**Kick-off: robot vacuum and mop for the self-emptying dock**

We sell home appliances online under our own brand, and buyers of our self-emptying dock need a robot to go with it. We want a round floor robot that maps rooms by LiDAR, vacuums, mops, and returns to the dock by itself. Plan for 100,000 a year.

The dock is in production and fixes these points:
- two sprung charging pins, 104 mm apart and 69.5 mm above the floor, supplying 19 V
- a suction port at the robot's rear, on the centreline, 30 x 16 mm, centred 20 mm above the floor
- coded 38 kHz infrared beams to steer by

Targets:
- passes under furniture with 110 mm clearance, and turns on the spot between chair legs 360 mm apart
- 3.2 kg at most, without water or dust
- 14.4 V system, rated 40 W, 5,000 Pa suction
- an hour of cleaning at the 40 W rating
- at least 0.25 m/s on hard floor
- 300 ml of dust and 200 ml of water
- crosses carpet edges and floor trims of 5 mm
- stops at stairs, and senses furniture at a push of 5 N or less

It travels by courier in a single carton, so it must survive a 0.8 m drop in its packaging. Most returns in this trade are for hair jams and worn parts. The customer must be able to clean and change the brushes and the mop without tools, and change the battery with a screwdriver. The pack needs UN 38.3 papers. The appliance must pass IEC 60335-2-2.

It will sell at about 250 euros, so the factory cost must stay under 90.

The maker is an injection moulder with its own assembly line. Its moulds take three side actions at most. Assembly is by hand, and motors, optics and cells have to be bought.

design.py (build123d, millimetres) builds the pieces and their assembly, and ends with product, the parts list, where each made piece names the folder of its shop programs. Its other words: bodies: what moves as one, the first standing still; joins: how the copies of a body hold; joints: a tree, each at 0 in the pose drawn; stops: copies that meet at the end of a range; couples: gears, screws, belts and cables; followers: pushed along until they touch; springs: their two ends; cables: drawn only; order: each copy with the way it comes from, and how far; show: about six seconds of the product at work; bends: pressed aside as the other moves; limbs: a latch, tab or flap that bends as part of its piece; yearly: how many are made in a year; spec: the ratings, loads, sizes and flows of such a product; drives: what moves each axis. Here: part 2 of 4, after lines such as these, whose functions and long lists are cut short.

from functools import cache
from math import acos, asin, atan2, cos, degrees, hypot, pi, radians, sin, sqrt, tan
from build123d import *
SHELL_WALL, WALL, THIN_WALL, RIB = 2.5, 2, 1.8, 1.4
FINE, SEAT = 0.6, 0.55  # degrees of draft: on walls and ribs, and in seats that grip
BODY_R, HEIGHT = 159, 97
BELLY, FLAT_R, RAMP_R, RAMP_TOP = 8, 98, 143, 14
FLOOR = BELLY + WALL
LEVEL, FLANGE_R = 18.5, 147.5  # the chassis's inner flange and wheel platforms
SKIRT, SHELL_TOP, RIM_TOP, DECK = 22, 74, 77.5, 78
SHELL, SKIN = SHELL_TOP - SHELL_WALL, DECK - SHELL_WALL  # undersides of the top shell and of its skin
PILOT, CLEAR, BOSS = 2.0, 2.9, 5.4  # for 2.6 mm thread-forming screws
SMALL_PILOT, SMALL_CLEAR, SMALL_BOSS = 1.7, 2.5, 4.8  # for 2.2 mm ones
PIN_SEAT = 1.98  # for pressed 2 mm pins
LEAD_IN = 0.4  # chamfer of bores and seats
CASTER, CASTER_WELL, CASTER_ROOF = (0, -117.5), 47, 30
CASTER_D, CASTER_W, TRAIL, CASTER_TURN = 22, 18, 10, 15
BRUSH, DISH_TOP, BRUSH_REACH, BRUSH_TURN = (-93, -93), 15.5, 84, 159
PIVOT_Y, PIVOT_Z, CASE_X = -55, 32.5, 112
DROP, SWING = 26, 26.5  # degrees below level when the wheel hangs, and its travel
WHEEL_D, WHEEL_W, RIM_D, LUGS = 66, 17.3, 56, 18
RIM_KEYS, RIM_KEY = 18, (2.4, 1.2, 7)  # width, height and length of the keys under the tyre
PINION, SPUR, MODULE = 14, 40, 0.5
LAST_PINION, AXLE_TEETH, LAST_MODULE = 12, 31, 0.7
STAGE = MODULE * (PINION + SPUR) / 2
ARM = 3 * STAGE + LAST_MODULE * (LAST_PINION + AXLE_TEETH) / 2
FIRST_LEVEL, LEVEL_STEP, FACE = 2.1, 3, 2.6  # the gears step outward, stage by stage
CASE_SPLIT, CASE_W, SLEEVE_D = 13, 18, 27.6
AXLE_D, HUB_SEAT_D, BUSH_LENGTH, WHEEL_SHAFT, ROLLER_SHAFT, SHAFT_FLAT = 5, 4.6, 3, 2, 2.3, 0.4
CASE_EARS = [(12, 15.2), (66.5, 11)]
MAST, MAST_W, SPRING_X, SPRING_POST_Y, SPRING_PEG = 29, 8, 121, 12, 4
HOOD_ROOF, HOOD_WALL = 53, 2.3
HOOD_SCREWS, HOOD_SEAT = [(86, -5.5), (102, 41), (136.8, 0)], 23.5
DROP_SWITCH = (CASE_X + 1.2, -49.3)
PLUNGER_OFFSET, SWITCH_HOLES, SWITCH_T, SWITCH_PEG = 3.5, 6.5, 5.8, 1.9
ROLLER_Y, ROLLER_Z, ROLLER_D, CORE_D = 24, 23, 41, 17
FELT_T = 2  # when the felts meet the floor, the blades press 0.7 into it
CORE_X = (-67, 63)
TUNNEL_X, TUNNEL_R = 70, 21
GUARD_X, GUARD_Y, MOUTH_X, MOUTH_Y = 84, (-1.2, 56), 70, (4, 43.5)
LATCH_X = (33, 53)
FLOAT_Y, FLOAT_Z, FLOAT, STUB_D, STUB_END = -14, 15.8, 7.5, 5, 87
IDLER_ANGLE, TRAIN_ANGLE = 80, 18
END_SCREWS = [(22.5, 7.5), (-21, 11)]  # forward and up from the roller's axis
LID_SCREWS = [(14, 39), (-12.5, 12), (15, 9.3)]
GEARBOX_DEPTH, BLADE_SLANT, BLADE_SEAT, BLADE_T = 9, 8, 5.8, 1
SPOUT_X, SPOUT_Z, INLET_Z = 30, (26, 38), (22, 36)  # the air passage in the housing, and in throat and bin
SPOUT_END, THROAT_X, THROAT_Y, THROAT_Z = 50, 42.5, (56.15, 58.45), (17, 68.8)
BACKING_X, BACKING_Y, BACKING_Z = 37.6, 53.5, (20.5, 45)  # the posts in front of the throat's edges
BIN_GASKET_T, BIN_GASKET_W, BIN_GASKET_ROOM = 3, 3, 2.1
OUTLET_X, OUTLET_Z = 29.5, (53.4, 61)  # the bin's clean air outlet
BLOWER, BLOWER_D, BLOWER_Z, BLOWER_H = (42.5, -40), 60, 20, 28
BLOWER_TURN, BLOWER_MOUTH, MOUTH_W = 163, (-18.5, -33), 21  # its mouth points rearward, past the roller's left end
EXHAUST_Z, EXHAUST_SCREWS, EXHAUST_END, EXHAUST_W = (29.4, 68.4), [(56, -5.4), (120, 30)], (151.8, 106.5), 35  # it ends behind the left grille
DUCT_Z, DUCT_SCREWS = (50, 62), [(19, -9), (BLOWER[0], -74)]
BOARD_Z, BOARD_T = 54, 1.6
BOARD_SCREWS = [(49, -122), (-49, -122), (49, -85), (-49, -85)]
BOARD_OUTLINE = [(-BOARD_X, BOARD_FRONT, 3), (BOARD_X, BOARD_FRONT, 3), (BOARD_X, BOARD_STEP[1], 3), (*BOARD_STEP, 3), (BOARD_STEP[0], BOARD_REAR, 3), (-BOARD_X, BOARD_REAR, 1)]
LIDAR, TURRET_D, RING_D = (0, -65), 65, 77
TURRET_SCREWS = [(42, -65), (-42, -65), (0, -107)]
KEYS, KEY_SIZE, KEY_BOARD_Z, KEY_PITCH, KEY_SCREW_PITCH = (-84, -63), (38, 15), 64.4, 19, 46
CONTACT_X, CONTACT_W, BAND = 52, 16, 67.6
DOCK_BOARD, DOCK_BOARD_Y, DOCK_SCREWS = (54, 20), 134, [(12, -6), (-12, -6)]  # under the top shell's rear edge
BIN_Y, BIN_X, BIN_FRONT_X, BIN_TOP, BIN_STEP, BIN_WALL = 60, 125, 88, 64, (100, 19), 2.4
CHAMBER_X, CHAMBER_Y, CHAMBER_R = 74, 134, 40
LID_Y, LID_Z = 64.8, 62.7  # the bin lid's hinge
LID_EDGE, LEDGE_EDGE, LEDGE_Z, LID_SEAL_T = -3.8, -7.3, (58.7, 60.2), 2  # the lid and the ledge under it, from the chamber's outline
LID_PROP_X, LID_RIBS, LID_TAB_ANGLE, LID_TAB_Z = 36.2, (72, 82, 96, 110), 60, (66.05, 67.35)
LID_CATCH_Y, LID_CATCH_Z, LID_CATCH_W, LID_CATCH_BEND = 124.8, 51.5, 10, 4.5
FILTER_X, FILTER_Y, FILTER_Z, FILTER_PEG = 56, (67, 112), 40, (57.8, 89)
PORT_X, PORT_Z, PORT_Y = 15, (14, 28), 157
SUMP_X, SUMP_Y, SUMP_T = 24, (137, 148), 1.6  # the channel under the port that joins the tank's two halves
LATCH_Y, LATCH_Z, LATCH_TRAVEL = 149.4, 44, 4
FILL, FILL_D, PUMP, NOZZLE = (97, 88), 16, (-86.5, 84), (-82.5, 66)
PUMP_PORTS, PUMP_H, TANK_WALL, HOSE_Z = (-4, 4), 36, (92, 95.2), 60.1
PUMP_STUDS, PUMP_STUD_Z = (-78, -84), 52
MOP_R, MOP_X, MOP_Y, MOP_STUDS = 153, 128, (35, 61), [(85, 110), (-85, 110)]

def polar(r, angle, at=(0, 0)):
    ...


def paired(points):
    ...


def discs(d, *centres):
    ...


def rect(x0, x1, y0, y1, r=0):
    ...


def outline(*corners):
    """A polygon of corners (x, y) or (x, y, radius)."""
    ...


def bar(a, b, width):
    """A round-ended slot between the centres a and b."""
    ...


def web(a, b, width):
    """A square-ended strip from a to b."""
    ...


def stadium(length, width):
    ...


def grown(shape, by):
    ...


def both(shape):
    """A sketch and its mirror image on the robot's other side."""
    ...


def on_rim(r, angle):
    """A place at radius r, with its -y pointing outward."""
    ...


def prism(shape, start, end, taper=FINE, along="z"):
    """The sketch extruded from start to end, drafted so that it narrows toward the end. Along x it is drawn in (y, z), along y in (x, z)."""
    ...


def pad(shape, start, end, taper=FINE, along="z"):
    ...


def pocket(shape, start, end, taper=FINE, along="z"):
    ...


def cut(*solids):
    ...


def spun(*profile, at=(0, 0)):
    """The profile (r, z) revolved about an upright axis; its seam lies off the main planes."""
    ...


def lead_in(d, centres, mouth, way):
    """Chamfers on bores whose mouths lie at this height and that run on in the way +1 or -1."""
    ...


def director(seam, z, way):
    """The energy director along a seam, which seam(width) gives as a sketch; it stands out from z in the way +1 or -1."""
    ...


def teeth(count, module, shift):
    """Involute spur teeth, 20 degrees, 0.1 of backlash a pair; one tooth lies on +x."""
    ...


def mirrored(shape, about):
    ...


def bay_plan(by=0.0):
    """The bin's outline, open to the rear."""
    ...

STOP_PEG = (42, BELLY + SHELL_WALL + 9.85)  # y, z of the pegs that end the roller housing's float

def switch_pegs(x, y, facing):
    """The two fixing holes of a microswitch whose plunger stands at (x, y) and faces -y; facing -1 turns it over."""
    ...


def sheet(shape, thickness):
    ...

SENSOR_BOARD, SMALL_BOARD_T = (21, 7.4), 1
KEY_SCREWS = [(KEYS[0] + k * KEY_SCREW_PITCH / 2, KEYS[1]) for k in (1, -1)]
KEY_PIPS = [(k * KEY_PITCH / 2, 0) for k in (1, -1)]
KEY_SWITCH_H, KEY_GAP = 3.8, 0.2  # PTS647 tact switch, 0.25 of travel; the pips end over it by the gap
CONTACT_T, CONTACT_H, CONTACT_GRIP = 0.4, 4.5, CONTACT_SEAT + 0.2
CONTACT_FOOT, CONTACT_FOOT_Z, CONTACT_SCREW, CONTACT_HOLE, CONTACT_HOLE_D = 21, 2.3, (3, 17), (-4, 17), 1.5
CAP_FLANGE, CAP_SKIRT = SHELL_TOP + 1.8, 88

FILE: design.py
def make_turret_cap():
    r = TURRET_D / 2
    with BuildPart() as part:
        add(spun((0, HEIGHT - 2.3), (r - WALL - 0.15, HEIGHT - 2.3), (r - WALL, CAP_SKIRT), (r, CAP_SKIRT), (r - 0.15, HEIGHT, 1.2), (r - 2.4, HEIGHT), (r - 2.4, HEIGHT - 0.5), (0, HEIGHT - 0.5)))
        add(spun((r + 0.4, SHELL_TOP), (39, SHELL_TOP), (39, CAP_FLANGE), (35.1, CAP_FLANGE), (35, DECK + 0.5), (r + 0.5, DECK + 0.5)))
        ears = [(x - LIDAR[0], y - LIDAR[1]) for x, y in TURRET_SCREWS]
        for x, y in ears:
            pad(bar((x, y), (0.92 * x, 0.92 * y), 6), SHELL_TOP, CAP_FLANGE, 0)
        # Three posts carry the cap over the scanner's window
        wall = spun((r - 1.8, SHELL_TOP), (r + 1.4, SHELL_TOP), (r + 1.4, DECK), (r + 0.2, DECK + 0.4), (r, CAP_SKIRT), (r - WALL, CAP_SKIRT))
        for angle in (-90, 30, 150):
            add(wall & prism(web((0, 0), polar(40, angle), 3.6), CAP_SKIRT, SHELL_TOP, 1))
        pocket(discs(SMALL_CLEAR, *ears), SHELL_TOP, CAP_FLANGE, 0)
    return part.part


DISC_D = TURRET_D - 5.2


def make_turret_disc():
    return sheet(discs(DISC_D), 0.5)


def make_keypad():
    """Two silicone keys on one flange; each pip stands over a switch of the key board."""
    with BuildPart() as part:
        pad(stadium(KEY_SIZE[0] + 6, KEY_SIZE[1] + 6), SHELL_TOP, SKIN, 0)
        pad(stadium(*KEY_SIZE), SKIN, DECK + 0.3, 0)
        pocket(rect(-0.4, 0.4, -9, 9), DECK + 0.3, DECK - 0.6, 0)
        pocket(stadium(KEY_SIZE[0] - 3, KEY_SIZE[1] - 3), SHELL_TOP, SKIN + 0.6, 0)
        pad(discs(4, *KEY_PIPS), SKIN + 0.6, KEY_BOARD_Z + BOARD_T + KEY_SWITCH_H + KEY_GAP)
    return part.part


KEY_BOARD = (54, 20)


def make_key_board():
    return sheet(rect(-KEY_BOARD[0] / 2, KEY_BOARD[0] / 2, -KEY_BOARD[1] / 2, KEY_BOARD[1] / 2, 2) - discs(SMALL_CLEAR, *((x - KEYS[0], 0) for x, _ in KEY_SCREWS)), BOARD_T)


def make_main_board():
    return sheet(outline(*BOARD_OUTLINE) - discs(SMALL_CLEAR, *BOARD_SCREWS), BOARD_T)


def make_dock_board():
    return sheet(rect(-DOCK_BOARD[0] / 2, DOCK_BOARD[0] / 2, -DOCK_BOARD[1] / 2, DOCK_BOARD[1] / 2, 2) - discs(SMALL_CLEAR, *DOCK_SCREWS), SMALL_BOARD_T)


def make_charge_contact():
    """It wraps the rear band's lower edge, and its foot is screwed under the top shell; the lead is soldered into the foot's small hole."""
    t, inner, outer, foot = CONTACT_T, CONTACT_GRIP / 2, CONTACT_GRIP / 2 + CONTACT_T, CONTACT_FOOT_Z
    with BuildPart() as part:
        section = outline((-outer, CONTACT_H), (-outer, 0, 2 * t), (outer, 0, 2 * t), (outer, foot, t), (CONTACT_FOOT, foot), (CONTACT_FOOT, foot + t), (inner, foot + t, 2 * t),
                          (inner, t, t), (-inner, t, t), (-inner, CONTACT_H))
        pad(section, -CONTACT_W / 2, CONTACT_W / 2, 0, "x")
        pocket(discs(CONTACT_HOLE_D, CONTACT_HOLE) + discs(SMALL_CLEAR, CONTACT_SCREW), foot, foot + t, 0)
    return part.part


# ---------------------------------------------------------------- wheel modules: x runs from the pivot to the axle, z outward
GEAR_PINS = [(k * STAGE, 0) for k in (1, 2, 3)]
PIN_FEET, PIN_LENGTH = (0, 1, 1), 16  # the pins are shut in between blind seats
WHEEL_MOTOR_SCREWS = [(0, 8.5), (0, -8.5)]
MAST_TOP = polar(MAST, 90 + DROP)
LID_FACE, OUTER_BUSH = CASE_W - 1.7, CASE_SPLIT + 0.6


def arm_plan(by=0.0):
    return rect(-8 - by, ARM, -13 - by, 13 + by, 6 + by) + discs(29.2 + 2 * by, (ARM, 0))


def eared(plan, ears, inward, d=SMALL_BOSS + 0.4):
    for ear, toward in zip(ears, inward):
        plan = plan + bar(ear, toward, d)
    return plan


def case_ear_plan(by=0.0):
    return eared(arm_plan(by), CASE_EARS, [(12, 10), (62, 6.5)], SMALL_BOSS + 0.4 + 2 * by)


@cache
def make_left_gear_case():
    with BuildPart() as part:
        pad(case_ear_plan(0.1), 0, CASE_SPLIT, 1)
        pad(discs(SLEEVE_D), 0, -23)  # holds the motor, and is the arm's inner journal
        pad(discs(SLEEVE_D) + bar(polar(12, 90 + DROP), MAST_TOP, MAST_W), 0, 2.4, 0)
        pad(discs(SPRING_PEG, MAST_TOP), 2.4, SPRING_X - CASE_X + 4)
        pad(discs(11.6, (ARM, 0)), 0, -BUSH_LENGTH)
        pocket(arm_plan(-1.7), CASE_SPLIT, THIN_WALL, 1)
        pocket(arm_plan(-0.9), CASE_SPLIT, CASE_SPLIT - 1, 0)  # lap for the lid
        for k in (1, 2):
            pad(discs(4.6, GEAR_PINS[k]), THIN_WALL, FIRST_LEVEL + k * LEVEL_STEP - 0.2)
        pocket(discs(25), -23, 0)
        pocket(discs(6.6) + discs(2.7, *WHEEL_MOTOR_SCREWS), 0, THIN_WALL, 0)
        for pin, foot in zip(GEAR_PINS, PIN_FEET):
            pocket(discs(PIN_SEAT, pin), foot, CASE_SPLIT, 0)
        pocket(discs(7.95, (ARM, 0)), -BUSH_LENGTH, 0, 0)
        lead_in(7.95, [(ARM, 0)], -BUSH_LENGTH, 1)
        lead_in(25, [(0, 0)], -23, 1)
        for k, pin in enumerate(GEAR_PINS):
            lead_in(PIN_SEAT, [pin], FIRST_LEVEL + k * LEVEL_STEP - 0.2 if k else THIN_WALL, -1)
        pocket(discs(6, (ARM, 0)), 0, THIN_WALL, 0)
        pocket(discs(SMALL_PILOT, *CASE_EARS), CASE_SPLIT, CASE_SPLIT - 5, 0)
        pocket(discs(2.4, *CASE_EARS), 0, CASE_SPLIT - 5)
    return part.part


def make_right_gear_case():
    return mirrored(make_left_gear_case(), Plane.XZ)


@cache
def make_left_gear_lid():
    with BuildPart() as part:
        pad(arm_plan(-0.14), CASE_SPLIT, CASE_W)
        pad(case_ear_plan(-0.14), CASE_SPLIT, CASE_SPLIT + 1.6, 0)
        pad(arm_plan(-1), CASE_SPLIT, CASE_SPLIT - 0.9, 0)
        pad(discs(6), CASE_W, CASE_W + 3, 0)  # the arm's outer journal
        pocket(arm_plan(-1.9), CASE_SPLIT - 0.9, LID_FACE)
        pocket(discs(2.6), LID_FACE, CASE_W + 1.4, 0)
        for k in (0, 1):
            pad(discs(4.6, GEAR_PINS[k]), LID_FACE, FIRST_LEVEL + (k + 2) * LEVEL_STEP)
        pad(discs(11, (ARM, 0)), LID_FACE, CASE_SPLIT + 0.4, 0)
        pocket(discs(7.95, (ARM, 0)), CASE_SPLIT, OUTER_BUSH + BUSH_LENGTH, 0)
        pocket(discs(6, (ARM, 0)), CASE_SPLIT, CASE_W, 0)
        for pin, foot in zip(GEAR_PINS, PIN_FEET):
            pocket(discs(2.05, pin), 0, foot + PIN_LENGTH, 0)
        lead_in(7.95, [(ARM, 0)], CASE_SPLIT + 0.4, 1)
        for k, pin in enumerate(GEAR_PINS):
            lead_in(2.05, [pin], FIRST_LEVEL + (k + 2) * LEVEL_STEP if k < 2 else LID_FACE, 1)
        pocket(discs(SMALL_CLEAR, *CASE_EARS), CASE_SPLIT, CASE_W, 0)
    return part.part


def make_right_gear_lid():
    return mirrored(make_left_gear_lid(), Plane.XZ)


def flatted(d):
    """The end of a motor's shaft, with its flat toward +x."""
    return discs(d) & rect(-d, d / 2 - SHAFT_FLAT, -d, d)


def motor_pinion(shaft):
    with BuildPart() as part:
        extrude(teeth(PINION, MODULE, 0.3), FACE + 0.2)
        pocket(flatted(shaft - 0.06), 0, FACE + 0.2, 0)
    return part.part


def make_pinion():
    return motor_pinion(WHEEL_SHAFT)


def make_roller_pinion():
    return motor_pinion(ROLLER_SHAFT)


def compound_gear(count, module, height):
    with BuildPart() as part:
        extrude(teeth(SPUR, MODULE, -0.3), FACE)
        if count:
            extrude(Pos(0, 0, FACE) * teeth(count, module, 0.3), height - FACE)
        pocket(discs(17) - discs(6), 0, 0.6, 0)
        pocket(discs(2.2), 0, height, 0)
    return part.part


@cache
def make_compound_gear():
    return compound_gear(PINION, MODULE, 2 * LEVEL_STEP - 0.2)


@cache
def make_third_gear():
    return compound_gear(LAST_PINION, LAST_MODULE, 8)


@cache
def make_axle_gear():
    with BuildPart() as part:
        extrude(teeth(AXLE_TEETH, LAST_MODULE, -0.3), 5)
        pocket(discs(14), 5, 2.1, 0)
        pad(discs(8.4), 0, -9.1)
        for end in (-9.1, 2.1):
            pocket(discs(AXLE_D + 0.02), end, -3.5, SEAT)
    return part.part


AXLE_LENGTH, AXLE_STEP, AXLE_KNURLS = 33, 12.1, [(1, 11), (18.5, 28)]
AXLE_PROFILE = [(0, 0), (HUB_SEAT_D / 2 - 0.4, 0), (HUB_SEAT_D / 2, 0.4), (HUB_SEAT_D / 2, AXLE_STEP), (AXLE_D / 2, AXLE_STEP + 0.3), (AXLE_D / 2, AXLE_LENGTH - 0.4),
                (AXLE_D / 2 - 0.4, AXLE_LENGTH), (0, AXLE_LENGTH)]


def make_wheel_axle():
    """The hub's seat is stepped down, so that its knurl passes through the inner bush."""
    with BuildPart() as part:
        add(spun(*AXLE_PROFILE))
    return part.part


@cache
def make_wheel_hub():
    """Closed on the side that shows, open toward the gear case. Keys round the middle of its rim hold the tyre both ways and against turning."""
    r, middle, (width, height, length) = RIM_D / 2, WHEEL_W / 2, RIM_KEY
    with BuildPart() as part:
        add(spun((0, 0.6), (23, 0.6), (24, 0), (r - 0.1, 0), (r, middle), (r - 0.1, WHEEL_W), (r - 1.8, WHEEL_W), (r - 2.1, 2.4), (0, 2.4)))
        with BuildSketch(mode=Mode.PRIVATE) as keys:
            with PolarLocations(r + height / 2 - 0.25, RIM_KEYS, start_angle=90 / RIM_KEYS):
                Rectangle(height + 0.5, width)
        for way in (1, -1):
            pad(keys.sketch, middle, middle + way * length / 2, 1)
        pad(discs(9.6), 2.4, 14.6)
        with BuildSketch(mode=Mode.PRIVATE) as ribs:
            with PolarLocations(15.4, 6):
                Rectangle(22.4, 1.3)
        pad(ribs.sketch, 2.4, 11)
        pocket(discs(HUB_SEAT_D + 0.12), 14.6, 2.5, SEAT)
        lead_in(HUB_SEAT_D + 0.1, [(0, 0)], 14.6, -1)
    return part.part


@cache
def make_tyre():
    """Two rows of block lugs, half a pitch apart, moulded over the hub."""
    with BuildPart() as part:
        pad(discs(WHEEL_D - 4.6) - discs(RIM_D - 1), 0, WHEEL_W, 0)
        for row in (0, 1):
            with BuildSketch(mode=Mode.PRIVATE) as lugs:
                with PolarLocations(WHEEL_D / 2 - 1.5, LUGS, start_angle=row * 180 / LUGS):
                    Rectangle(3.2, 5.4)
                Circle(WHEEL_D / 2, mode=Mode.INTERSECT)
            pad(lugs.sketch, WHEEL_W / 2, row * WHEEL_W)
        cut(make_wheel_hub())
    return part.part


def hood_plan(by=0.0):
    plan = outline((92.3, -70.5), (118, -70.5), (126, -66.2), (130.8, -66.2), (130.8, 16.5), (112.6, 16.5), (112.6, 35), (92.3, 35))
    return grown(plan, by) if by else plan


def hood_body(by):
    """The hood's room, or with by its outside: a low box over the arm and an arch over the wheel."""
    axle_y = PIVOT_Y + ARM
    with BuildPart() as part:
        pad(rect(92.3 - by, 112.6 + by, -45, 35 + by), LEVEL, 75)
        add(prism(discs(WHEEL_D + 3.4 + 2 * by, (axle_y - 0.5, WHEEL_D / 2)), 80, 125, 0, "x"), mode=Mode.INTERSECT)
        pad(hood_plan(by), LEVEL, HOOD_ROOF + min(by, THIN_WALL))
    return part.part


def hood_saddles():
    """Slots, open below, that take the motor sleeve and the outer journal."""
    slot = lambda d: discs(d, (PIVOT_Y, PIVOT_Z)) + outline((PIVOT_Y - d / 2, PIVOT_Z), (PIVOT_Y + d / 2, PIVOT_Z), (PIVOT_Y + d / 2 + 0.2, LEVEL - 1), (PIVOT_Y - d / 2 - 0.2, LEVEL - 1))
    return [prism(slot(SLEEVE_D + 0.2), 89.8, 93.5, 0, "x"), prism(slot(6.4), 130, 133.4, 0, "x")]

@cache
def make_left_wheel_hood():
    roof = HOOD_ROOF + THIN_WALL
    with BuildPart() as part:
        add(hood_body(HOOD_WALL))
        pad(discs(8.6, *HOOD_SCREWS) + rect(82, 91, FLOAT_Y - 2.6, -6), LEVEL, LEVEL + WALL, 0)  # the tab keeps the roller housing's pivot down
        for (x, y), toward in zip(HOOD_SCREWS, [(1, 0), (0, -1), (-1, 0)]):
            pad(bar((x, y), (x + 1.4 * toward[0], y + 1.4 * toward[1]), 8.4), LEVEL, HOOD_SEAT + WALL)
        pad(discs(SPRING_PEG, (SPRING_X, SPRING_POST_Y)), roof, SHELL - 0.4)  # the top shell closes it over the spring's hook
        pad(web((SPRING_X, -36), (SPRING_X, SPRING_POST_Y), 1.6), roof, roof + 2.6)  # these ribs take the spring's pull
        pad(web((SPRING_X, SPRING_POST_Y), (SPRING_X, 18), 1.6) + web((114, SPRING_POST_Y), (132, SPRING_POST_Y), 1.6), roof, roof + 5)
        pad(discs(SWITCH_PEG, *switch_pegs(*DROP_SWITCH, 1)), roof, roof + 3, 0)
        cut(hood_body(0), *hood_saddles())
        pocket(discs(BOSS + 0.5, *HOOD_SCREWS), LEVEL, HOOD_SEAT)
        pocket(discs(CLEAR, *HOOD_SCREWS), HOOD_SEAT, HOOD_SEAT + WALL, 0)
        pocket(rect(CASE_X - 0.6, CASE_X + 3.2, -70.6, PIVOT_Y + MAST_W / 2) + rect(CASE_X, 126, PIVOT_Y - 3, PIVOT_Y + 3), HOOD_ROOF, roof, 0)  # the mast's slot
    return part.part


def make_right_wheel_hood():
    return mirrored(make_left_wheel_hood(), Plane.YZ)


ARM_SPRING = dict(wire=0.9, outer=7, active_coils=49, free_length=55, fitted_length=SPRING_POST_Y - PIVOT_Y + SPRING_PEG, ends="hooks")  # lengths inside the hooks, which go round the pegs' far sides
LATCH_SPRING = dict(wire=0.55, outer=6.4, active_coils=8, free_length=19, fitted_length=LATCH_Z - PORT_Z[1] - 2.5, ends="closed")


def coil(spring):
    return sheet(discs(spring["outer"]) - discs(spring["outer"] - 2 * spring["wire"]), spring["fitted_length"])


def make_arm_spring():
    return coil(ARM_SPRING)


def make_latch_spring():
    return coil(LATCH_SPRING)


# ---------------------------------------------------------------- caster: the roller trails along +x
SWIVEL_TOP, STEM_D, STEM_LENGTH = 25, 4, 18.8
STEM_SEAT_D, STEM_SEAT = 3.2, 6.4  # the knurled end, whose shoulder stops on the swivel


def caster_pin_hole():
    return prism(discs(2.45, (TRAIL, CASTER_D / 2)), -25, 25, 0, "y")


def make_caster_swivel():
    with BuildPart() as part:
        dome = spun((0, 5.5), (7, 5.5, 14), (21.8, 13, 4), (22, SWIVEL_TOP), (0, SWIVEL_TOP))
        add(dome)
        cut(spun((0, 7.5), (6.5, 7.5, 12), (20, 14.3, 2), (20.2, SWIVEL_TOP), (0, SWIVEL_TOP)))
        add(prism(outline((-4.2, -11.6, 6), (26, -11.6), (26, 11.6), (-4.2, 11.6, 6)), 4, SWIVEL_TOP) & dome)
        pad(discs(8.4), SWIVEL_TOP, CASTER_ROOF - 0.2)
        pocket(outline((-2.2, -9.5, 4), (26, -9.5), (26, 9.5), (-2.2, 9.5, 4)), 4, SWIVEL_TOP - WALL)
        pocket(discs(STEM_SEAT_D - 0.08), CASTER_ROOF, SWIVEL_TOP - WALL - 1, 0)
        cut(caster_pin_hole())
    return part.part


def make_caster_roller():
    with BuildPart() as part:
        r, w = CASTER_D / 2, CASTER_W / 2
        add(spun((1.44, -w), (3.4, -w), (3.5, -1), (r - 3.4, -1), (r - 3.7, 0.4 - w), (r - 2, 0.4 - w), (r, 0, 14), (r - 2, w - 0.4), (r - 3.7, w - 0.4), (r - 3.4, 1), (3.5, 1), (3.4, w), (1.44, w), (1.34, 0)))
    return part.part


STEM_PROFILE = [(0, 0), (STEM_SEAT_D / 2 - LEAD_IN, 0), (STEM_SEAT_D / 2, LEAD_IN), (STEM_SEAT_D / 2, STEM_SEAT), (STEM_D / 2, STEM_SEAT), (STEM_D / 2, STEM_LENGTH), (3.5, STEM_LENGTH),
                (3.5, STEM_LENGTH + 1.2), (3.2, STEM_LENGTH + 1.5), (0, STEM_LENGTH + 1.5)]


def make_caster_stem():
    with BuildPart() as part:
        add(spun(*STEM_PROFILE))
    return part.part


CASTER_PIN_D, CASTER_PIN_LENGTH = 2.5, 24
CASTER_PIN_PROFILE = [(0, 0), (1, 0), (CASTER_PIN_D / 2, 0.25), (CASTER_PIN_D / 2, CASTER_PIN_LENGTH - 0.25), (1, CASTER_PIN_LENGTH), (0, CASTER_PIN_LENGTH)]


def make_caster_pin():
    """Knurled at the end that goes in last."""
    with BuildPart() as part:
        add(spun(*CASTER_PIN_PROFILE))
    return part.part


# ---------------------------------------------------------------- roller module; its gear case is drawn with x forward, y up and z outward
IDLER = polar(MODULE * SPUR, IDLER_ANGLE)
ROLLER_STAGE = polar(STAGE, TRAIN_ANGLE, IDLER)
ROLLER_MOTOR = polar(STAGE, TRAIN_ANGLE, ROLLER_STAGE)
ROLLER_MOTOR_SCREWS = [polar(8, TRAIN_ANGLE + a, ROLLER_MOTOR) for a in (90, -90)]
END_HOLES = [(ROLLER_Y - f, ROLLER_Z + h) for f, h in END_SCREWS]
HOOK_X = (-50, 0, 50)  # the guard's front hooks
CATCH_Z = 17


def tunnel_plan(r):
    """The roller's tunnel in (y, z): a round roof on drafted skirts."""
    return outline((ROLLER_Y - r - 0.3, FLOOR), (ROLLER_Y + r + 0.3, FLOOR), (ROLLER_Y + r, ROLLER_Z + r, r - 0.1), (ROLLER_Y - r, ROLLER_Z + r, r - 0.1))


def float_arm_plan():
    return discs(8, (FLOAT_Y, FLOAT_Z)) + outline((FLOAT_Y, FLOAT_Z - 4), (2, 13), (5, 30), (FLOAT_Y, FLOAT_Z + 4))


def cap_plan(by=0.0):
    return discs(12 + 2 * by, (ROLLER_Y, ROLLER_Z)) + rect(ROLLER_Y - 6 - by, ROLLER_Y + 6 + by, ROLLER_Z - 6 - 10 * bool(by), ROLLER_Z)


def spout_plan(by=0.0):
    return rect(-SPOUT_X - by, SPOUT_X + by, SPOUT_Z[0] - by, SPOUT_Z[1] + by, 2 + by)


@cache
def make_roller_housing():
    outer = TUNNEL_R + WALL
    with BuildPart() as part:
        pad(tunnel_plan(outer), -TUNNEL_X, TUNNEL_X + WALL, 0, "x")
        pad(spout_plan(WALL), ROLLER_Y, SPOUT_END, FINE, "y")  # the bellows is stretched onto its end
        pad(rect(-8, 8, ROLLER_Y - 1, ROLLER_Y + 1), ROLLER_Z + TUNNEL_R, DUCT_Z[0])  # meets the duct at the top of the float
        # Bosses for the gear case, pivot arm and stop peg
        (y0, z0), (y1, z1) = END_HOLES
        pad(outline((y0 - 2.5, FLOOR), (y0 + 2, FLOOR), (y0 + 4, z0 + 2.5), (y0 - 2.3, z0 + 2.5, 2)), -TUNNEL_X, 7 - TUNNEL_X, 0, "x")
        pad(outline((y1 + 2.9, FLOOR), (y1, FLOOR), (y1 - 5, z1 + 2.5), (y1 + 2.4, z1 + 2.5, 2)), -TUNNEL_X, 7 - TUNNEL_X, 0, "x")
        pad(float_arm_plan(), TUNNEL_X - 0.4, TUNNEL_X + WALL, 0, "x")
        pad(discs(STUB_D + 0.3, (FLOAT_Y, FLOAT_Z), STOP_PEG), TUNNEL_X + WALL, STUB_END, FINE, "x")
        # Catches for the guard's hooks
        pad(both(rect(*LATCH_X, 46, 52.3)), CATCH_Z - 1.8, CATCH_Z, 0)
        for x in HOOK_X:
            pad(rect(x - 6, x + 6, 0.45, 2), FLOOR, CATCH_Z)
        cut(prism(tunnel_plan(TUNNEL_R), -TUNNEL_X - 1, TUNNEL_X + 1, 0, "x") & prism(rect(-90, TUNNEL_X, -10, 60), FLOOR, 50))
        pocket(spout_plan(), SPOUT_END, ROLLER_Y + 6, FINE, "y")
        pocket(cap_plan(0.2), TUNNEL_X - 2, TUNNEL_X + WALL, 0, "x")
        pocket(discs(SMALL_PILOT, *END_HOLES), -TUNNEL_X, 5.4 - TUNNEL_X, 0, "x")
    return part.part


def gearbox_plan(by=0.0):
    return bar((0, 0), IDLER, 25.2 + 2 * by) + bar(IDLER, ROLLER_MOTOR, 26.4 + 2 * by)


def gearbox_ear_plan(by=0.0):
    return eared(gearbox_plan(by), LID_SCREWS, [(15, 33), (-7, 11), (10, 10)], SMALL_BOSS + 0.4 + 2 * by)


def from_roller(plan):
    """A sketch in (y, z), as the gear case sees it."""
    with BuildSketch() as sketch:
        add(Pos(-ROLLER_Y, -ROLLER_Z) * plan)
        mirror(about=Plane.YZ, mode=Mode.REPLACE)
    return sketch.sketch


@cache
def make_roller_gear_case():
    with BuildPart() as part:
        pad(from_roller(tunnel_plan(TUNNEL_R + WALL) + float_arm_plan()) + discs(6, *END_SCREWS) + discs(28, ROLLER_MOTOR), 0, WALL, 1)
        pad(gearbox_ear_plan(0.06), 0, GEARBOX_DEPTH, 1)
        pad(from_roller(discs(STUB_D + 0.3, (FLOAT_Y, FLOAT_Z), STOP_PEG)), WALL, STUB_END - TUNNEL_X)
        pocket(gearbox_plan(-1.7), GEARBOX_DEPTH, WALL, 1)
        pad(discs(4.6, IDLER) + discs(16), WALL, FIRST_LEVEL + LEVEL_STEP, 1)
        pocket(discs(13), FIRST_LEVEL + LEVEL_STEP, 0, SEAT)
        pocket(discs(10.2, ROLLER_MOTOR) + discs(2.7, *ROLLER_MOTOR_SCREWS) + discs(SMALL_CLEAR, *END_SCREWS), 0, WALL, 0)
        pocket(discs(PIN_SEAT, ROLLER_STAGE), 0, GEARBOX_DEPTH, 0)
        pocket(discs(PIN_SEAT, IDLER), WALL, GEARBOX_DEPTH, 0)
        lead_in(PIN_SEAT, [ROLLER_STAGE], WALL, -1)
        lead_in(PIN_SEAT, [IDLER], FIRST_LEVEL + LEVEL_STEP, -1)
        pocket(discs(SMALL_PILOT + 0.06, *LID_SCREWS), GEARBOX_DEPTH, 2.4)
    return part.part


def make_roller_gear_lid():
    with BuildPart() as part:
        pad(gearbox_ear_plan(-0.1), GEARBOX_DEPTH, GEARBOX_DEPTH + THIN_WALL, 0)
        pad(discs(4.6, IDLER, ROLLER_STAGE) + discs(9), GEARBOX_DEPTH, GEARBOX_DEPTH - 0.7, 0)
        pad(gearbox_plan(-1.8) - gearbox_plan(-2.9), GEARBOX_DEPTH, GEARBOX_DEPTH - 0.7, 0)  # lip inside the case's wall
        pocket(discs(2.05, IDLER, ROLLER_STAGE), 0, GEARBOX_DEPTH + 1, 0)
        lead_in(2.05, [IDLER, ROLLER_STAGE], GEARBOX_DEPTH - 0.7, 1)
        lead_in(4.2, [(0, 0)], GEARBOX_DEPTH - 0.7, 1)
        pocket(discs(SMALL_CLEAR, *LID_SCREWS) + discs(4.2), 0, GEARBOX_DEPTH + THIN_WALL, 0)
    return part.part


def make_idler():
    with BuildPart() as part:
        extrude(teeth(SPUR, MODULE, -0.3), FACE + 0.2)
        pocket(discs(17) - discs(6), 0, 0.6, 0)
        pocket(discs(2.2), 0, FACE + 0.2, 0)
    return part.part


PEG = 5  # the roller's square drive


def make_roller_gear():
    with BuildPart() as part:
        extrude(teeth(SPUR, MODULE, 0.3), FACE + 0.2)
        pad(discs(9.9), 0, -5.6, 0)
        pad(discs(4), FACE + 0.2, FACE + 2.6, 0)
        pocket(rect(-PEG / 2 - 0.15, PEG / 2 + 0.15, -PEG / 2 - 0.15, PEG / 2 + 0.15), -5.6, 0.4)
    return part.part


CORE_LENGTH, CORE_BORE = CORE_X[1] - CORE_X[0], 10.4
BLADE_LENGTH = 62


def blade_places():
    """Four blades in two V rows, about the middle of the core, whose axis is x."""
    return [Rot(row, 0, 0) * Pos(side * CORE_LENGTH / 4, 0, 0) * Rot(0, 0, side * BLADE_SLANT) for row in (0, 180) for side in (1, -1)]


def make_roller_core():
    with BuildPart() as part:
        pad(discs(CORE_D), -CORE_LENGTH / 2, CORE_LENGTH / 2, 0, "x")
        for side in (1, -1):
            pocket(discs(CORE_BORE), side * CORE_LENGTH / 2, side, FINE, "x")
        for place in blade_places():
            cut(place * prism(rect(-BLADE_LENGTH / 2 - 0.2, BLADE_LENGTH / 2 + 0.2, -BLADE_T / 2 - 0.05, BLADE_T / 2 + 0.05), BLADE_SEAT, CORE_D, 0))
    return part.part


def blade_plan():
    x, crown = BLADE_LENGTH / 2, ROLLER_D / 2 - 0.2
    return outline((-x, BLADE_SEAT), (x, BLADE_SEAT), (x, crown - 0.6), (12, crown), (2, crown), (2, crown - 5), (-2, crown - 5), (-2, crown), (-12, crown), (-x, crown - 0.6))


def make_roller_blade():
    return sheet(blade_plan(), BLADE_T)


def make_bristle_row():
    """A V row of nylon tufts on their backing."""
    with BuildPart() as part:
        for side in (1, -1):
            place = Pos(side * CORE_LENGTH / 4, 0, 0) * Rot(0, 0, side * BLADE_SLANT)
            comb = rect(-33.5 * side, 31.5 * side, 5, 11)
            for x in range(-30, 31, 4):
                comb += outline((x - 1, 10), (x + 1, 10), (x + 1.7, 19.7), (x - 1.7, 19.7))
            add(place * prism(comb, -1.2, 1.2, 0, "y"))
        pocket(discs(CORE_D + 0.06), -70, 70, 0, "x")
    return part.part


def roller_end():
    """A flange against hair on a spigot that is bonded into the core."""
    pad(discs(24), 0, WALL, 0)
    pad(discs(CORE_BORE - 0.06), 0, -8)


def make_roller_drive_end():
    with BuildPart() as part:
        roller_end()
        pad(rect(-PEG / 2, PEG / 2, -PEG / 2, PEG / 2), WALL, 7)
        pocket(discs(6.4), -8, 0)
        pocket(discs(2.2), 0, 5.5, 0)
    return part.part


def make_roller_idle_end():
    with BuildPart() as part:
        roller_end()
        pocket(discs(3.05), WALL, -8, 0)
    return part.part


CAP_X = (CORE_X[1] + WALL + 0.5, 76)


def make_roller_cap():
    """Holds the idle end's ball bearing; its flat keys it in the housing."""
    with BuildPart() as part:
        pad(from_roller(cap_plan()), 0, CAP_X[1] - CAP_X[0])
        pocket(discs(6.95), 0, 3, 0)
        lead_in(6.95, [(0, 0)], 0, 1)
        pocket(discs(5.8), 3, CAP_X[1] - CAP_X[0] - WALL)
    return part.part


def hook(x0, x1, face, way, ramp=0.0):
    """A snap arm from x0 to x1, its barb toward way, over the catch. One with a ramp under its barb lets go when it is pulled."""
    section = outline((face - 0.1 * way, BELLY + 1), (face - 1.3 * way, BELLY + 1), (face - 1 * way, CATCH_Z + 2.6), (face - 0.1 * way, CATCH_Z + 2.6), (face + 0.6 * way, CATCH_Z + 0.9),
                      (face + 0.6 * way, CATCH_Z + 0.1 + 0.8 * ramp), (face, CATCH_Z + 0.1 - 0.2 * ramp))
    return prism(section, -60, 60, 0, "x") & prism(rect(x0, x1, face - 4, face + 4), BELLY, CATCH_Z + 4, 1)


def make_roller_guard():
    with BuildPart() as part:
        pad(rect(-GUARD_X, GUARD_X, *GUARD_Y, 1), BELLY, FLOOR, 0)
        pocket(rect(-MOUTH_X, MOUTH_X, *MOUTH_Y, 1), BELLY, FLOOR, 0)
        pocket(both(rect(*LATCH_X, 54, 58)), BELLY, FLOOR, 0)  # finger notches
        for x in HOOK_X:
            pocket(rect(x - 5, x + 5, 0.1, 1.7), BELLY, FLOOR)
            add(hook(x - 4, x + 4, 0.3, 1))
        for side in (1, -1):
            pocket(rect(side * (LATCH_X[0] + 3), side * (LATCH_X[1] - 3), 51, 52.65), BELLY, FLOOR)
            add(hook(side * (LATCH_X[0] + 4), side * (LATCH_X[1] - 4), 52.45, -1, 0.6))
        # Saddle and finger that trap the roller's cap
        pad(rect(TUNNEL_X + 0.2, TUNNEL_X + WALL, ROLLER_Y - 5.9, ROLLER_Y + 5.9), FLOOR, ROLLER_Z - 6.05)
        pad(rect(CAP_X[1] + 0.1, CAP_X[1] + 2.1, ROLLER_Y - 5, ROLLER_Y + 5), FLOOR, ROLLER_Z + 2)
    return part.part


def felt_plan():
    return rect(-4, 4, -19.5, 19.5, 2.5)


def make_felt_strip():
    return sheet(felt_plan(), FELT_T)


def inlet_plan(by=0.0):
    return rect(-SPOUT_X - by, SPOUT_X + by, INLET_Z[0] - by, INLET_Z[1] + by, 3 + by)


def outlet_plan(by=0.0):
    return rect(-OUTLET_X - by, OUTLET_X + by, OUTLET_Z[0] - by, OUTLET_Z[1] + by, 1 + by)


BELLOWS_CUFF, BELLOWS_CREST, BELLOWS_WALL = 47.4, (52.6, 36.4, 16.6, 44), 0.9  # y where it begins; y, half width, bottom and top of its fold


def bellows_fold(inside):
    """The bellows as a solid, or the room in it."""
    y, x, low, high = BELLOWS_CREST
    crest = lambda by: rect(-x - by, x + by, low - by, high + by, 8 + by)
    if inside:
        sections = [(BELLOWS_CUFF, spout_plan(WALL - 0.4)), (SPOUT_END + 0.4, spout_plan(WALL - 0.4)), (y - 0.1, crest(-BELLOWS_WALL)), (y + 0.1, crest(-BELLOWS_WALL)), (THROAT_Y[0] - 1, inlet_plan(2))]
    else:
        sections = [(BELLOWS_CUFF, spout_plan(WALL + 0.7)), (SPOUT_END, spout_plan(WALL + 0.7)), (y - 0.5, crest(0)), (y + 0.5, crest(0)), (THROAT_Y[0] - 1, inlet_plan(3.5)), (THROAT_Y[0], inlet_plan(3.5))]
    with BuildPart() as part:
        loft([Plane.XZ.offset(-at) * plan.face() for at, plan in sections], ruled=True)
    return part.part


def make_bellows():
    """TPE of 25 Shore A, 0.65 thick in its one deep fold, from the floating housing's spout to the throat."""
    with BuildPart() as part:
        add(bellows_fold(False))
        cut(bellows_fold(True))
        pocket(inlet_plan(), THROAT_Y[0] - 1, THROAT_Y[0], 0, "y")
    return part.part


def bin_front(z):
    return BIN_Y + (BIN_TOP - z) * tan(radians(FINE))


def make_throat():
    """The plate on the duct's mouth that the bin closes on; its back leans as the bin's front does. Wedges on its edges lie on the chassis's drafted posts, and its two ears behind ribs of the top shell."""
    (low, high), lean = BACKING_Z, (BACKING_Z[1] - BACKING_Z[0]) * tan(radians(FINE))
    with BuildPart() as part:
        pad(rect(-THROAT_X, THROAT_X, *THROAT_Z, 1) - rect(-16, 16, BIN_TOP + WALL, 80, 1), THROAT_Y[1], THROAT_Y[0], 0, "y")
        pocket(outline((bin_front(0) - BIN_GASKET_ROOM, 0), (62, 0), (62, 80), (bin_front(80) - BIN_GASKET_ROOM, 80)), -50, 50, 0, "x")
        for side in (1, -1):
            pad(outline((THROAT_Y[0] + 1, low), (THROAT_Y[0], low), (THROAT_Y[0] - lean, high), (THROAT_Y[0] + 1, high)), side * (BACKING_X + 0.4), side * (THROAT_X - 0.4), 0, "x")
        pocket(inlet_plan() + outlet_plan(), *THROAT_Y, 0, "y")
    return part.part


def make_bin_gasket():
    w = BIN_GASKET_W
    return sheet(inlet_plan(w) + outlet_plan(w) + rect(-w / 2, w / 2, INLET_Z[1], OUTLET_Z[0]) - inlet_plan() - outlet_plan(), BIN_GASKET_T)


# ---------------------------------------------------------------- side brush and air duct
BRUSH_HUB_Z, BRUSH_ROOT, BRUSH_DIP = 9.5, (25, 4.7), 12  # underside of the hub; r, z where a tuft leaves its sleeve; degrees that it dips


BRUSH_POST, BRUSH_BARB_Z = 5, 13


def square(size):
    return rect(-size / 2, size / 2, -size / 2, size / 2)


def brush_arm_section():
    r, z = BRUSH_ROOT
    return outline((9, 10.4), (13, 8.6, 4), (18.5, z - 0.2, 4), (r, z - 1.5), (r, z + 1.5), (19, z + 2.9, 4), (14, 11.6, 4), (9, 13.4))


def tuft_places():
    return [Rot(0, 0, angle) * Pos(BRUSH_ROOT[0], 0, BRUSH_ROOT[1]) * Rot(0, BRUSH_DIP, 0) for angle in (0, 120, 240)]


def make_side_brush_hub():
    with BuildPart() as part:
        add(spun((0, BRUSH_HUB_Z - 1), (6, BRUSH_HUB_Z - 0.6, 20), (11.8, BRUSH_HUB_Z + 1.6, 1), (12, DISH_TOP - 1), (0, DISH_TOP - 1)))
        for angle in (0, 120, 240):
            add(Rot(0, 0, angle) * prism(brush_arm_section(), -2.6, 2.6, 0, "y"))
        pocket(discs(20.4) - discs(9), DISH_TOP - 1, 12.4, 0)
        pad(discs(9), DISH_TOP - 1, LEVEL - 0.2)
        pocket(square(BRUSH_POST), LEVEL, BRUSH_BARB_Z, 0)
        pocket(square(BRUSH_POST + 0.9), BRUSH_BARB_Z + 0.05, 11.2, 0)  # the post's barb clicks in here
        cut(*(place * make_bristle_tuft() for place in tuft_places()))  # the hub is moulded over their roots
    return part.part


@cache
def make_bristle_tuft():
    """A flat fan of nylon bristles, from the end of its sleeve along +x."""
    length = (BRUSH_REACH - BRUSH_ROOT[0]) / cos(radians(BRUSH_DIP))
    with BuildPart() as part:
        fan = rect(-5, 12, -1.7, 1.7)
        for k in range(-2, 3):
            fan += outline((4, 0.62 * k - 0.4), (length, 1.6 * k - 0.6), (length, 1.6 * k + 0.6), (4, 0.62 * k + 0.4))
        extrude(fan, 0.7, both=True)
    return part.part


def duct_plan(by=0.0):
    x, y = BLOWER
    rear = THROAT_Y[0] - 3 * by
    return outline((-35 - by, rear), (-35 - by, 44, 8), (x - 17 - by, -2, 20), (x - 17 - by, y - 17 - by, 16.9 + by), (x + 17 + by, y - 17 - by, 16.9 + by), (x + 17 + by, 8, 30), (35 + by, 46, 10), (35 + by, rear))


def make_duct():
    with BuildPart() as part:
        pad(duct_plan(), *DUCT_Z)
        pad(bar(DUCT_SCREWS[0], (27, -9), 6.4) + bar(DUCT_SCREWS[1], (BLOWER[0], -54), 8.4), DUCT_Z[0], DUCT_Z[0] + THIN_WALL, 0)
        pad(web((BLOWER[0], DUCT_SCREWS[1][1] + 4), (BLOWER[0], -56), RIB), DUCT_Z[0] + THIN_WALL, DUCT_Z[0] + 5)
        pocket(duct_plan(-2.3), DUCT_Z[1], DUCT_Z[0] + THIN_WALL)
        pocket(discs(26, BLOWER) + discs(SMALL_CLEAR, *DUCT_SCREWS), DUCT_Z[0], DUCT_Z[0] + THIN_WALL, 0)
    return part.part


def make_duct_lid():
    with BuildPart() as part:
        pad(duct_plan(-0.1) & rect(-60, 80, -80, THROAT_Y[0]), DUCT_Z[1], DUCT_Z[1] + SHELL_WALL, 0)
        pad((duct_plan(-2.4) - duct_plan(-3.6)) & rect(-60, 80, -80, THROAT_Y[0] - 3), DUCT_Z[1], DUCT_Z[1] - 1, 0)  # tongue that locates it for welding
    return part.part


def blower_gasket_plan():
    return discs(33) - discs(26)


def make_blower_gasket():
    return sheet(blower_gasket_plan(), 3)  # the duct squeezes it to 2


BLOWER_OUTLET = Pos(*BLOWER) * Rot(0, 0, BLOWER_TURN) * Pos(*BLOWER_MOUTH)  # -y points out of the mouth
MOUTH_GAP, MOUTH_Z, MUFFLER_T = 2.2, (EXHAUST_Z[0] + THIN_WALL, 46), 4


def exhaust_plan(by=0.0):
    """From the blower's mouth along the roller's left end, and out behind the wheel hood; it runs on past the duct's end."""
    corner = lambda place, x, y: tuple((place * Pos(x, y)).position)[:2]
    end, inlet, outlet = on_rim(*EXHAUST_END), MOUTH_W / 2 - 0.2, EXHAUST_W / 2
    plan = outline(corner(BLOWER_OUTLET, -inlet, -MOUTH_GAP), (89.2, -9, 6), (89.2, 38), (124, 38, 10), (*corner(end, -outlet, 8), 6), corner(end, -outlet, -6), corner(end, outlet, -6),
                   (*corner(end, outlet, 8), 6), (126, 54, 10), (72.6, 54, 14), (72.6, 0.8), (62, -4.2), corner(BLOWER_OUTLET, inlet, -MOUTH_GAP))
    return grown(plan, by) if by else plan


def short_of_grille(by=0.0):
    return on_rim(*EXHAUST_END) * rect(-150, 150, by, 200)


def make_exhaust_duct():
    """Open below, and toward the grille."""
    low, high = EXHAUST_Z[0] + THIN_WALL, EXHAUST_Z[1]
    with BuildPart() as part:
        pad(exhaust_plan() & short_of_grille(), low, high)
        pocket(exhaust_plan(-THIN_WALL), low, high - THIN_WALL)
        pocket(BLOWER_OUTLET * rect(-8, 8, 0, -MOUTH_GAP - 3), *MOUTH_Z)
    return part.part


def make_exhaust_floor():
    low, high = EXHAUST_Z[0], EXHAUST_Z[0] + THIN_WALL
    inside = short_of_grille(3) - BLOWER_OUTLET * rect(-15, 15, 0, -MOUTH_GAP - 4)
    with BuildPart() as part:
        pad((exhaust_plan() & short_of_grille()) + bar(EXHAUST_SCREWS[0], (64, -5.4), 5.6) + bar(EXHAUST_SCREWS[1], (120, 40), 6.4), low, high, 0)
        pad((exhaust_plan(-THIN_WALL - 0.1) - exhaust_plan(-THIN_WALL - 1.3)) & inside, high, high + 1, 0)  # tongues that locate the duct
        pocket(discs(SMALL_CLEAR, *EXHAUST_SCREWS), low, high, 0)
    return part.part


def make_exhaust_gasket():
    """Soft foam round the blower's mouth; the duct squeezes it by a quarter."""
    return sheet(rect(-11, 11, 27, 49.4, 1) - rect(-8, 8, *MOUTH_Z, 1), 3)


def make_muffler():
    """Coarse open foam between the exhaust duct's end and the grille."""
    return sheet(rect(-EXHAUST_W / 2, EXHAUST_W / 2, *EXHAUST_Z, 2), MUFFLER_T)


# ---------------------------------------------------------------- bin, tank and mop
BIN_R = BODY_R - 0.4


def bin_plan(by=0.0):
    return bay_plan(by) & discs(2 * (BIN_R + by))


def chamber_plan(by=0.0):
    x, y, r = CHAMBER_X + by, CHAMBER_Y + by, CHAMBER_R + by
    return outline((-x, BIN_Y - 5), (x, BIN_Y - 5), (x, y, r), (-x, y, r))


def bin_body(wall):
    """The bin's outside, or the room inside its wall: stepped over the rails, chamfered at the rear."""
    with BuildPart() as part:
        pad(bin_plan(-wall), BIN_TOP, BELLY + wall)
        pocket(both(rect(BIN_STEP[0] - wall, 170, 40, 170)), BELLY, BIN_STEP[1] + wall)
        cut(spun((155.4 - 1.4 * wall, BELLY), (170, BELLY), (170, BELLY + 14.6 + 1.4 * wall)))
    return part.part


def bin_windows():
    """The dust inlet, the clean air outlet and the holes of the pump's studs, in (x, z)."""
    return inlet_plan() + outlet_plan() + discs(2.05, *((x, PUMP_STUD_Z) for x in PUMP_STUDS))


def bin_rear_cuts():
    """The emptying port, whose floor steps down behind the channel, the flat that its flap lies on, and the window over the latch."""
    port = prism(rect(-PORT_X, PORT_X, *PORT_Z, 3), 160, CHAMBER_Y - 4, FINE, "y") + prism(rect(-PORT_X, PORT_X, PORT_Z[0] - 2, PORT_Z[1], 3), 160, SUMP_Y[1] + 3, FINE, "y")
    return [port, prism(rect(-18, 18, BELLY - 1, PORT_Z[1] + 6.5), 160, PORT_Y, 0, "y"), prism(rect(-10, 10, 42, 60, 2), 160, LATCH_Y + 5, 0, "y")]


def sump_plan(by=0.0):
    return rect(-SUMP_X - by, SUMP_X + by, SUMP_Y[0] - by, SUMP_Y[1] + by, 2 + by)


@cache
def make_bin():
    roof = PORT_Z[1] + 2.5
    with BuildPart() as part:
        pad(chamber_plan(0.6) - chamber_plan(-2.6), BELLY, BIN_TOP)
        pad(both(rect(CHAMBER_X - 1.5, CHAMBER_X + 2, BIN_Y, LID_Y + 3)), BELLY, BIN_TOP)
        pad(rect(-130, 1 - CHAMBER_X, *TANK_WALL), BELLY, BIN_TOP)  # between the tank and the pump's bay
        pad(rect(-PORT_X - 2.2, PORT_X + 2.2, CHAMBER_Y - 1.6, 160), BELLY, roof)
        pad(rect(-16.2, 16.2, LATCH_Y - 8, 160), roof, BIN_TOP)
        pad(rect(-19, 19, 154.4, 160), BELLY, PORT_Z[1] + 8.5)
        pad(sump_plan(4), BELLY, BELLY + SUMP_T + THIN_WALL, 0)
        pad(discs(11.8, *MOP_STUDS), BELLY, 15.5)
        pad(discs(3.6, NOZZLE), BELLY, 17)
        pad(discs(18.4, PUMP) - discs(15.1, PUMP), BELLY, BELLY + BIN_WALL + 3, 0)
        pad(both(rect(20, 22.4, CHAMBER_Y - 5.4, CHAMBER_Y - 1)), BELLY, LEDGE_Z[0])  # the cover's ledge rests on these
        pad(both(rect(LID_PROP_X - 1.2, LID_PROP_X + 1.2, BIN_Y, LID_Y + 1.6)), BELLY, LID_Z - 1.05)  # and the lid's front edge on these
        add(bin_body(1), mode=Mode.INTERSECT)
        add(bin_body(0) - bin_body(BIN_WALL))
        pad(rect(-CHAMBER_X - LID_EDGE, CHAMBER_X + LID_EDGE, BIN_Y, BIN_Y + BIN_WALL), BIN_TOP, BIN_TOP + WALL, 0)
        pocket(sump_plan(2.4), BELLY, BELLY + SUMP_T, 0)
        pocket(sump_plan(), BELLY + SUMP_T, PORT_Z[0] - THIN_WALL, 0)
        pocket(rect(-14.2, 14.2, LATCH_Y - 6.1, LATCH_Y + 6.1, 1), BIN_TOP, roof)
        pad(discs(4.4, (0, LATCH_Y)), roof, LATCH_Z - LATCH_TRAVEL)
        pocket(discs(8, *MOP_STUDS), BELLY, 13.5, 0)
        pocket(discs(1.4, NOZZLE), BELLY, 17, 0)
        pocket(bin_windows(), BIN_Y - 1, BIN_Y + 3.4, 0, "y")
        cut(*bin_rear_cuts())
        pocket(both(rect(CHAMBER_X - 3, CHAMBER_X - 0.1, LID_Y - 1.2, LID_Y + 1.2)), BIN_TOP, LID_Z - 1.2, 0)  # seats of the lid's pins
        pocket(rect(-3.9, 3.9, 91, 96).moved(Pos(PUMP[0] + PUMP_PORTS[0], 0)), BIN_TOP, 2 * HOSE_Z - BIN_TOP)  # the suction hose crosses here, in its grommet
    return part.part


def make_sump_cover():
    """Closes the channel under the emptying port."""
    with BuildPart() as part:
        pad(sump_plan(2.3), BELLY, BELLY + SUMP_T, 0)
        director(lambda w: sump_plan(1.2 + w / 2) - sump_plan(1.2 - w / 2), BELLY + SUMP_T, 1)
    return part.part

def lid_tabs(shape):
    """A sketch at both rear corners of the chamber, with +y pointing out from its outline."""
    return both(Pos(CHAMBER_X - CHAMBER_R, CHAMBER_Y - CHAMBER_R) * Rot(0, 0, -LID_TAB_ANGLE) * Pos(0, CHAMBER_R) * shape)


def tank_seam(width):
    """The middle of the walls round the water; it steps round the seats of the lid's pins, and leaves out the grommet's notch."""
    h, x, y, middle = width / 2, CHAMBER_X + 0.65, LID_Y + 1.8, TANK_WALL[0] + 1.2
    inside = bin_plan(-BIN_WALL / 2)
    outer = bin_plan(h - BIN_WALL / 2) - bin_plan(-h - BIN_WALL / 2) - rect(h - x, x - h, 50, y)
    chamber = (chamber_plan(h - 1) - chamber_plan(-h - 1)) & rect(-90, 90, y - h, 170)
    step = both(rect(CHAMBER_X - 1, x + h, y - h, y + h) + rect(x - h, x + h, BIN_Y + BIN_WALL / 2, y))
    wall = rect(-130, 1 - CHAMBER_X, middle - h, middle + h) - rect(-4, 4, *TANK_WALL).moved(Pos(PUMP[0] + PUMP_PORTS[0], 0))
    latch = rect(-14.9 - h, 14.9 + h, LATCH_Y - 6.85 - h, 170) - rect(h - 14.9, 14.9 - h, LATCH_Y - 6.85 + h, 170)
    return outer + chamber + step + (wall & inside) + (latch & inside)


def make_tank_cover():
    """Open to the front round the dust chamber, where it steps down to the ledge that the lid closes on."""
    low, high = LEDGE_Z
    with BuildPart() as part:
        pad(bin_plan(), BIN_TOP, BIN_TOP + WALL, 0)
        pad((bin_plan(-BIN_WALL - 0.1) - bin_plan(-BIN_WALL - 1.3)) & both(rect(80, 130, 97, 170)), BIN_TOP, BIN_TOP - 1.2, 0)  # tongues that locate it for welding
        pad(chamber_plan(-2.15) & rect(-90, 90, LID_Y + 1.4, 170), BIN_TOP, high)
        pad((chamber_plan(-2.19) & rect(-90, 90, LID_Y + 1.45, 170)) + (chamber_plan(LID_EDGE) & rect(-90, 90, LID_Y - 0.8, 170)), high, low, 0)
        pad(lid_tabs(discs(20.2, (0, 10.6))), BIN_TOP, BIN_TOP - 7.6, 3)
        pocket(lid_tabs(discs(17, (0, 10.6))), BIN_TOP + WALL, BIN_TOP - 6, 3)  # finger scoops under the lid's tabs
        pocket(chamber_plan(LID_EDGE + 0.36), BIN_TOP + WALL, high)
        pocket(chamber_plan(LEDGE_EDGE), high, low, 0)
        edge = CHAMBER_Y + LEDGE_EDGE
        lip = outline((edge, high), (LID_CATCH_Y + 0.2, LID_CATCH_Z), (edge + 1.1, LID_CATCH_Z), (edge + 1.3, high))  # the lid's catch clicks under this
        add(prism(lip, -9, 9, 0, "x") & prism(rect(-LID_CATCH_W / 2 - 1, LID_CATCH_W / 2 + 1, 110, 140), high, LID_CATCH_Z - 1))
        director(tank_seam, BIN_TOP, -1)
        pocket(discs(FILL_D, FILL) + rect(-8.3, 8.3, LATCH_Y - 1.4, LATCH_Y + 5.9) + discs(1.2, (60, 136)), BIN_TOP, BIN_TOP + WALL, 0)
    return part.part


def lid_plan(by):
    return chamber_plan(by) & rect(-90, 90, LID_Y, 170)


def lid_tab_plan():
    return lid_tabs(rect(-6, 6, LID_EDGE - 2.2, 4.6, 1))


def make_bin_lid():
    """Ribbed against the suction. Its catch lets go at a pull of about 7 N on either tab."""
    under, over, y, z = LID_Z - 1, LID_Z + 1, LID_CATCH_Y, LID_CATCH_Z
    with BuildPart() as part:
        pad(lid_plan(LID_EDGE), under, over, 0)
        pad(discs(2, (LID_Y, LID_Z)), 0.4 - CHAMBER_X, CHAMBER_X - 0.4, 0, "x")
        rib = rect(1.8 - FILTER_X, FILTER_X - 1.8, 70, FILTER_Y[1] - 1.8, 2)
        pad((rib - grown(rib, -RIB)) & rect(-90, 90, 74, 170), under, FILTER_Z + 13)  # keeps the filters down
        pad(discs(3, *paired([FILTER_PEG])), under, LID_Z - 5, 0)  # the filter holder is pushed onto these
        grid = both(rect(LID_PROP_X - RIB / 2, LID_PROP_X + RIB / 2, LID_RIBS[0], 170)) + rect(-RIB / 2, RIB / 2, LID_RIBS[0], 170)
        for row in LID_RIBS:
            grid += rect(-90, 90, row - RIB / 2, row + RIB / 2)
        pad(grid & chamber_plan(LID_EDGE - 0.6), over, BIN_TOP + WALL, 0)
        pad(lid_tab_plan() & lid_plan(LID_EDGE), over, LID_TAB_Z[0], 0)
        pad(lid_tab_plan(), *LID_TAB_Z, 0)
        catch = outline((y - 1.35, under), (y - 1.2, z - 2.2), (y, z - 2.2), (y + 0.65, z - 0.9), (y + 0.65, z - 0.5), (y, z + 0.15), (y, under))
        add(prism(catch, -9, 9, 0, "x") & prism(rect(-LID_CATCH_W / 2, LID_CATCH_W / 2, 110, 140), under, z - 3))
    return part.part


def make_lid_seal():
    """Soft skinned polyurethane foam under the lid's rim, 5 kPa at a quarter's squeeze: 4 N in all."""
    return sheet((chamber_plan(LID_EDGE - 0.1) - chamber_plan(LID_EDGE - 3.2)) & rect(-90, 90, LID_Y, 170), LID_SEAL_T)


def make_outlet_seal():
    """Foam inside the bin's front wall, round the outlet and along the hinge: no dusty air gets past the filter holder."""
    x, neck = CHAMBER_X + LID_EDGE, LID_PROP_X - 1.2
    return sheet(rect(-x, x, LID_Z - 0.95, BIN_TOP + 1.8) + both(rect(x - 6, x, LEDGE_Z[0], LID_Z)) + rect(-neck, neck, OUTLET_Z[0] - 4, LID_Z) - outlet_plan(), 2)


def make_hose_grommet():
    return sheet(square(8.8) - discs(3), 3)  # its notch and the tank's cover squeeze it by a ninth, onto the hose


def make_mop_grommet():
    """A soft sleeve that grips one of the mop plate's studs."""
    with BuildPart() as part:
        add(spun((2.8, 0), (4.1, 0), (4.1, 5), (3.8, 5.4), (2.42, 5.4), (2.42, 0.5)))
    return part.part


def filter_plan(by=0.0):
    return rect(-FILTER_X - by, FILTER_X + by, FILTER_Y[0] - by, FILTER_Y[1] + by, 3.5 + by)


def make_filter_holder():
    """A soft frame: it grips the pleated filter all round, and the lid's rib and pegs. Its neck presses on the outlet seal."""
    with BuildPart() as part:
        pad(filter_plan(), FILTER_Z, LID_Z - 1)
        pad(discs(6.4, *paired([FILTER_PEG])), FILTER_Z, LID_Z - 1)
        pad(rect(-OUTLET_X - 3, OUTLET_X + 3, LID_Y - 1, FILTER_Y[0] + 1), OUTLET_Z[0] - 2.4, LID_Z - 1)
        pocket(discs(2.7, *paired([FILTER_PEG])), LID_Z - 1, LID_Z - 6, 0)
        pocket(discs(3.6, *paired([FILTER_PEG])), FILTER_Z, LID_Z - 6)
        pocket(filter_plan(-2.1), LID_Z - 1, FILTER_Z + 1.6)
        for x in (-35, 0, 35):
            pocket(rect(x - 16, x + 16, FILTER_Y[0] + 5, FILTER_Y[1] - 5, 2), FILTER_Z, FILTER_Z + 1.6, 0)
        pocket(rect(-OUTLET_X - 0.3, OUTLET_X + 0.3, BIN_Y, FILTER_Y[0] + 3), LID_Z - 1, OUTLET_Z[0])
    return part.part


def make_filter_mesh():
    return sheet(filter_plan(-2.4), 0.4)


def make_filter_foam():
    return sheet(filter_plan(-2.3), 3)


def make_pleated_filter():
    with BuildPart() as part:
        pad(filter_plan(-1.9) - filter_plan(-3.4), 0, 8, 0)
        folds = [(-53 + 2.65 * k, 1 + 5.6 * (k % 2)) for k in range(41)]
        pad(outline(*folds, *((x, z + 1) for x, z in folds[::-1])), FILTER_Y[0] + 3, FILTER_Y[1] - 3, 0, "y")
    return part.part


def inlet_flap_plan():
    return rect(-32.5, 32.5, -10, 10, 2)


def make_inlet_flap():
    return sheet(inlet_flap_plan(), 0.5)


def port_flap_plan():
    return rect(-17, 17, -11.8, 11.8, 2)


def make_port_flap():
    return sheet(port_flap_plan(), 1)
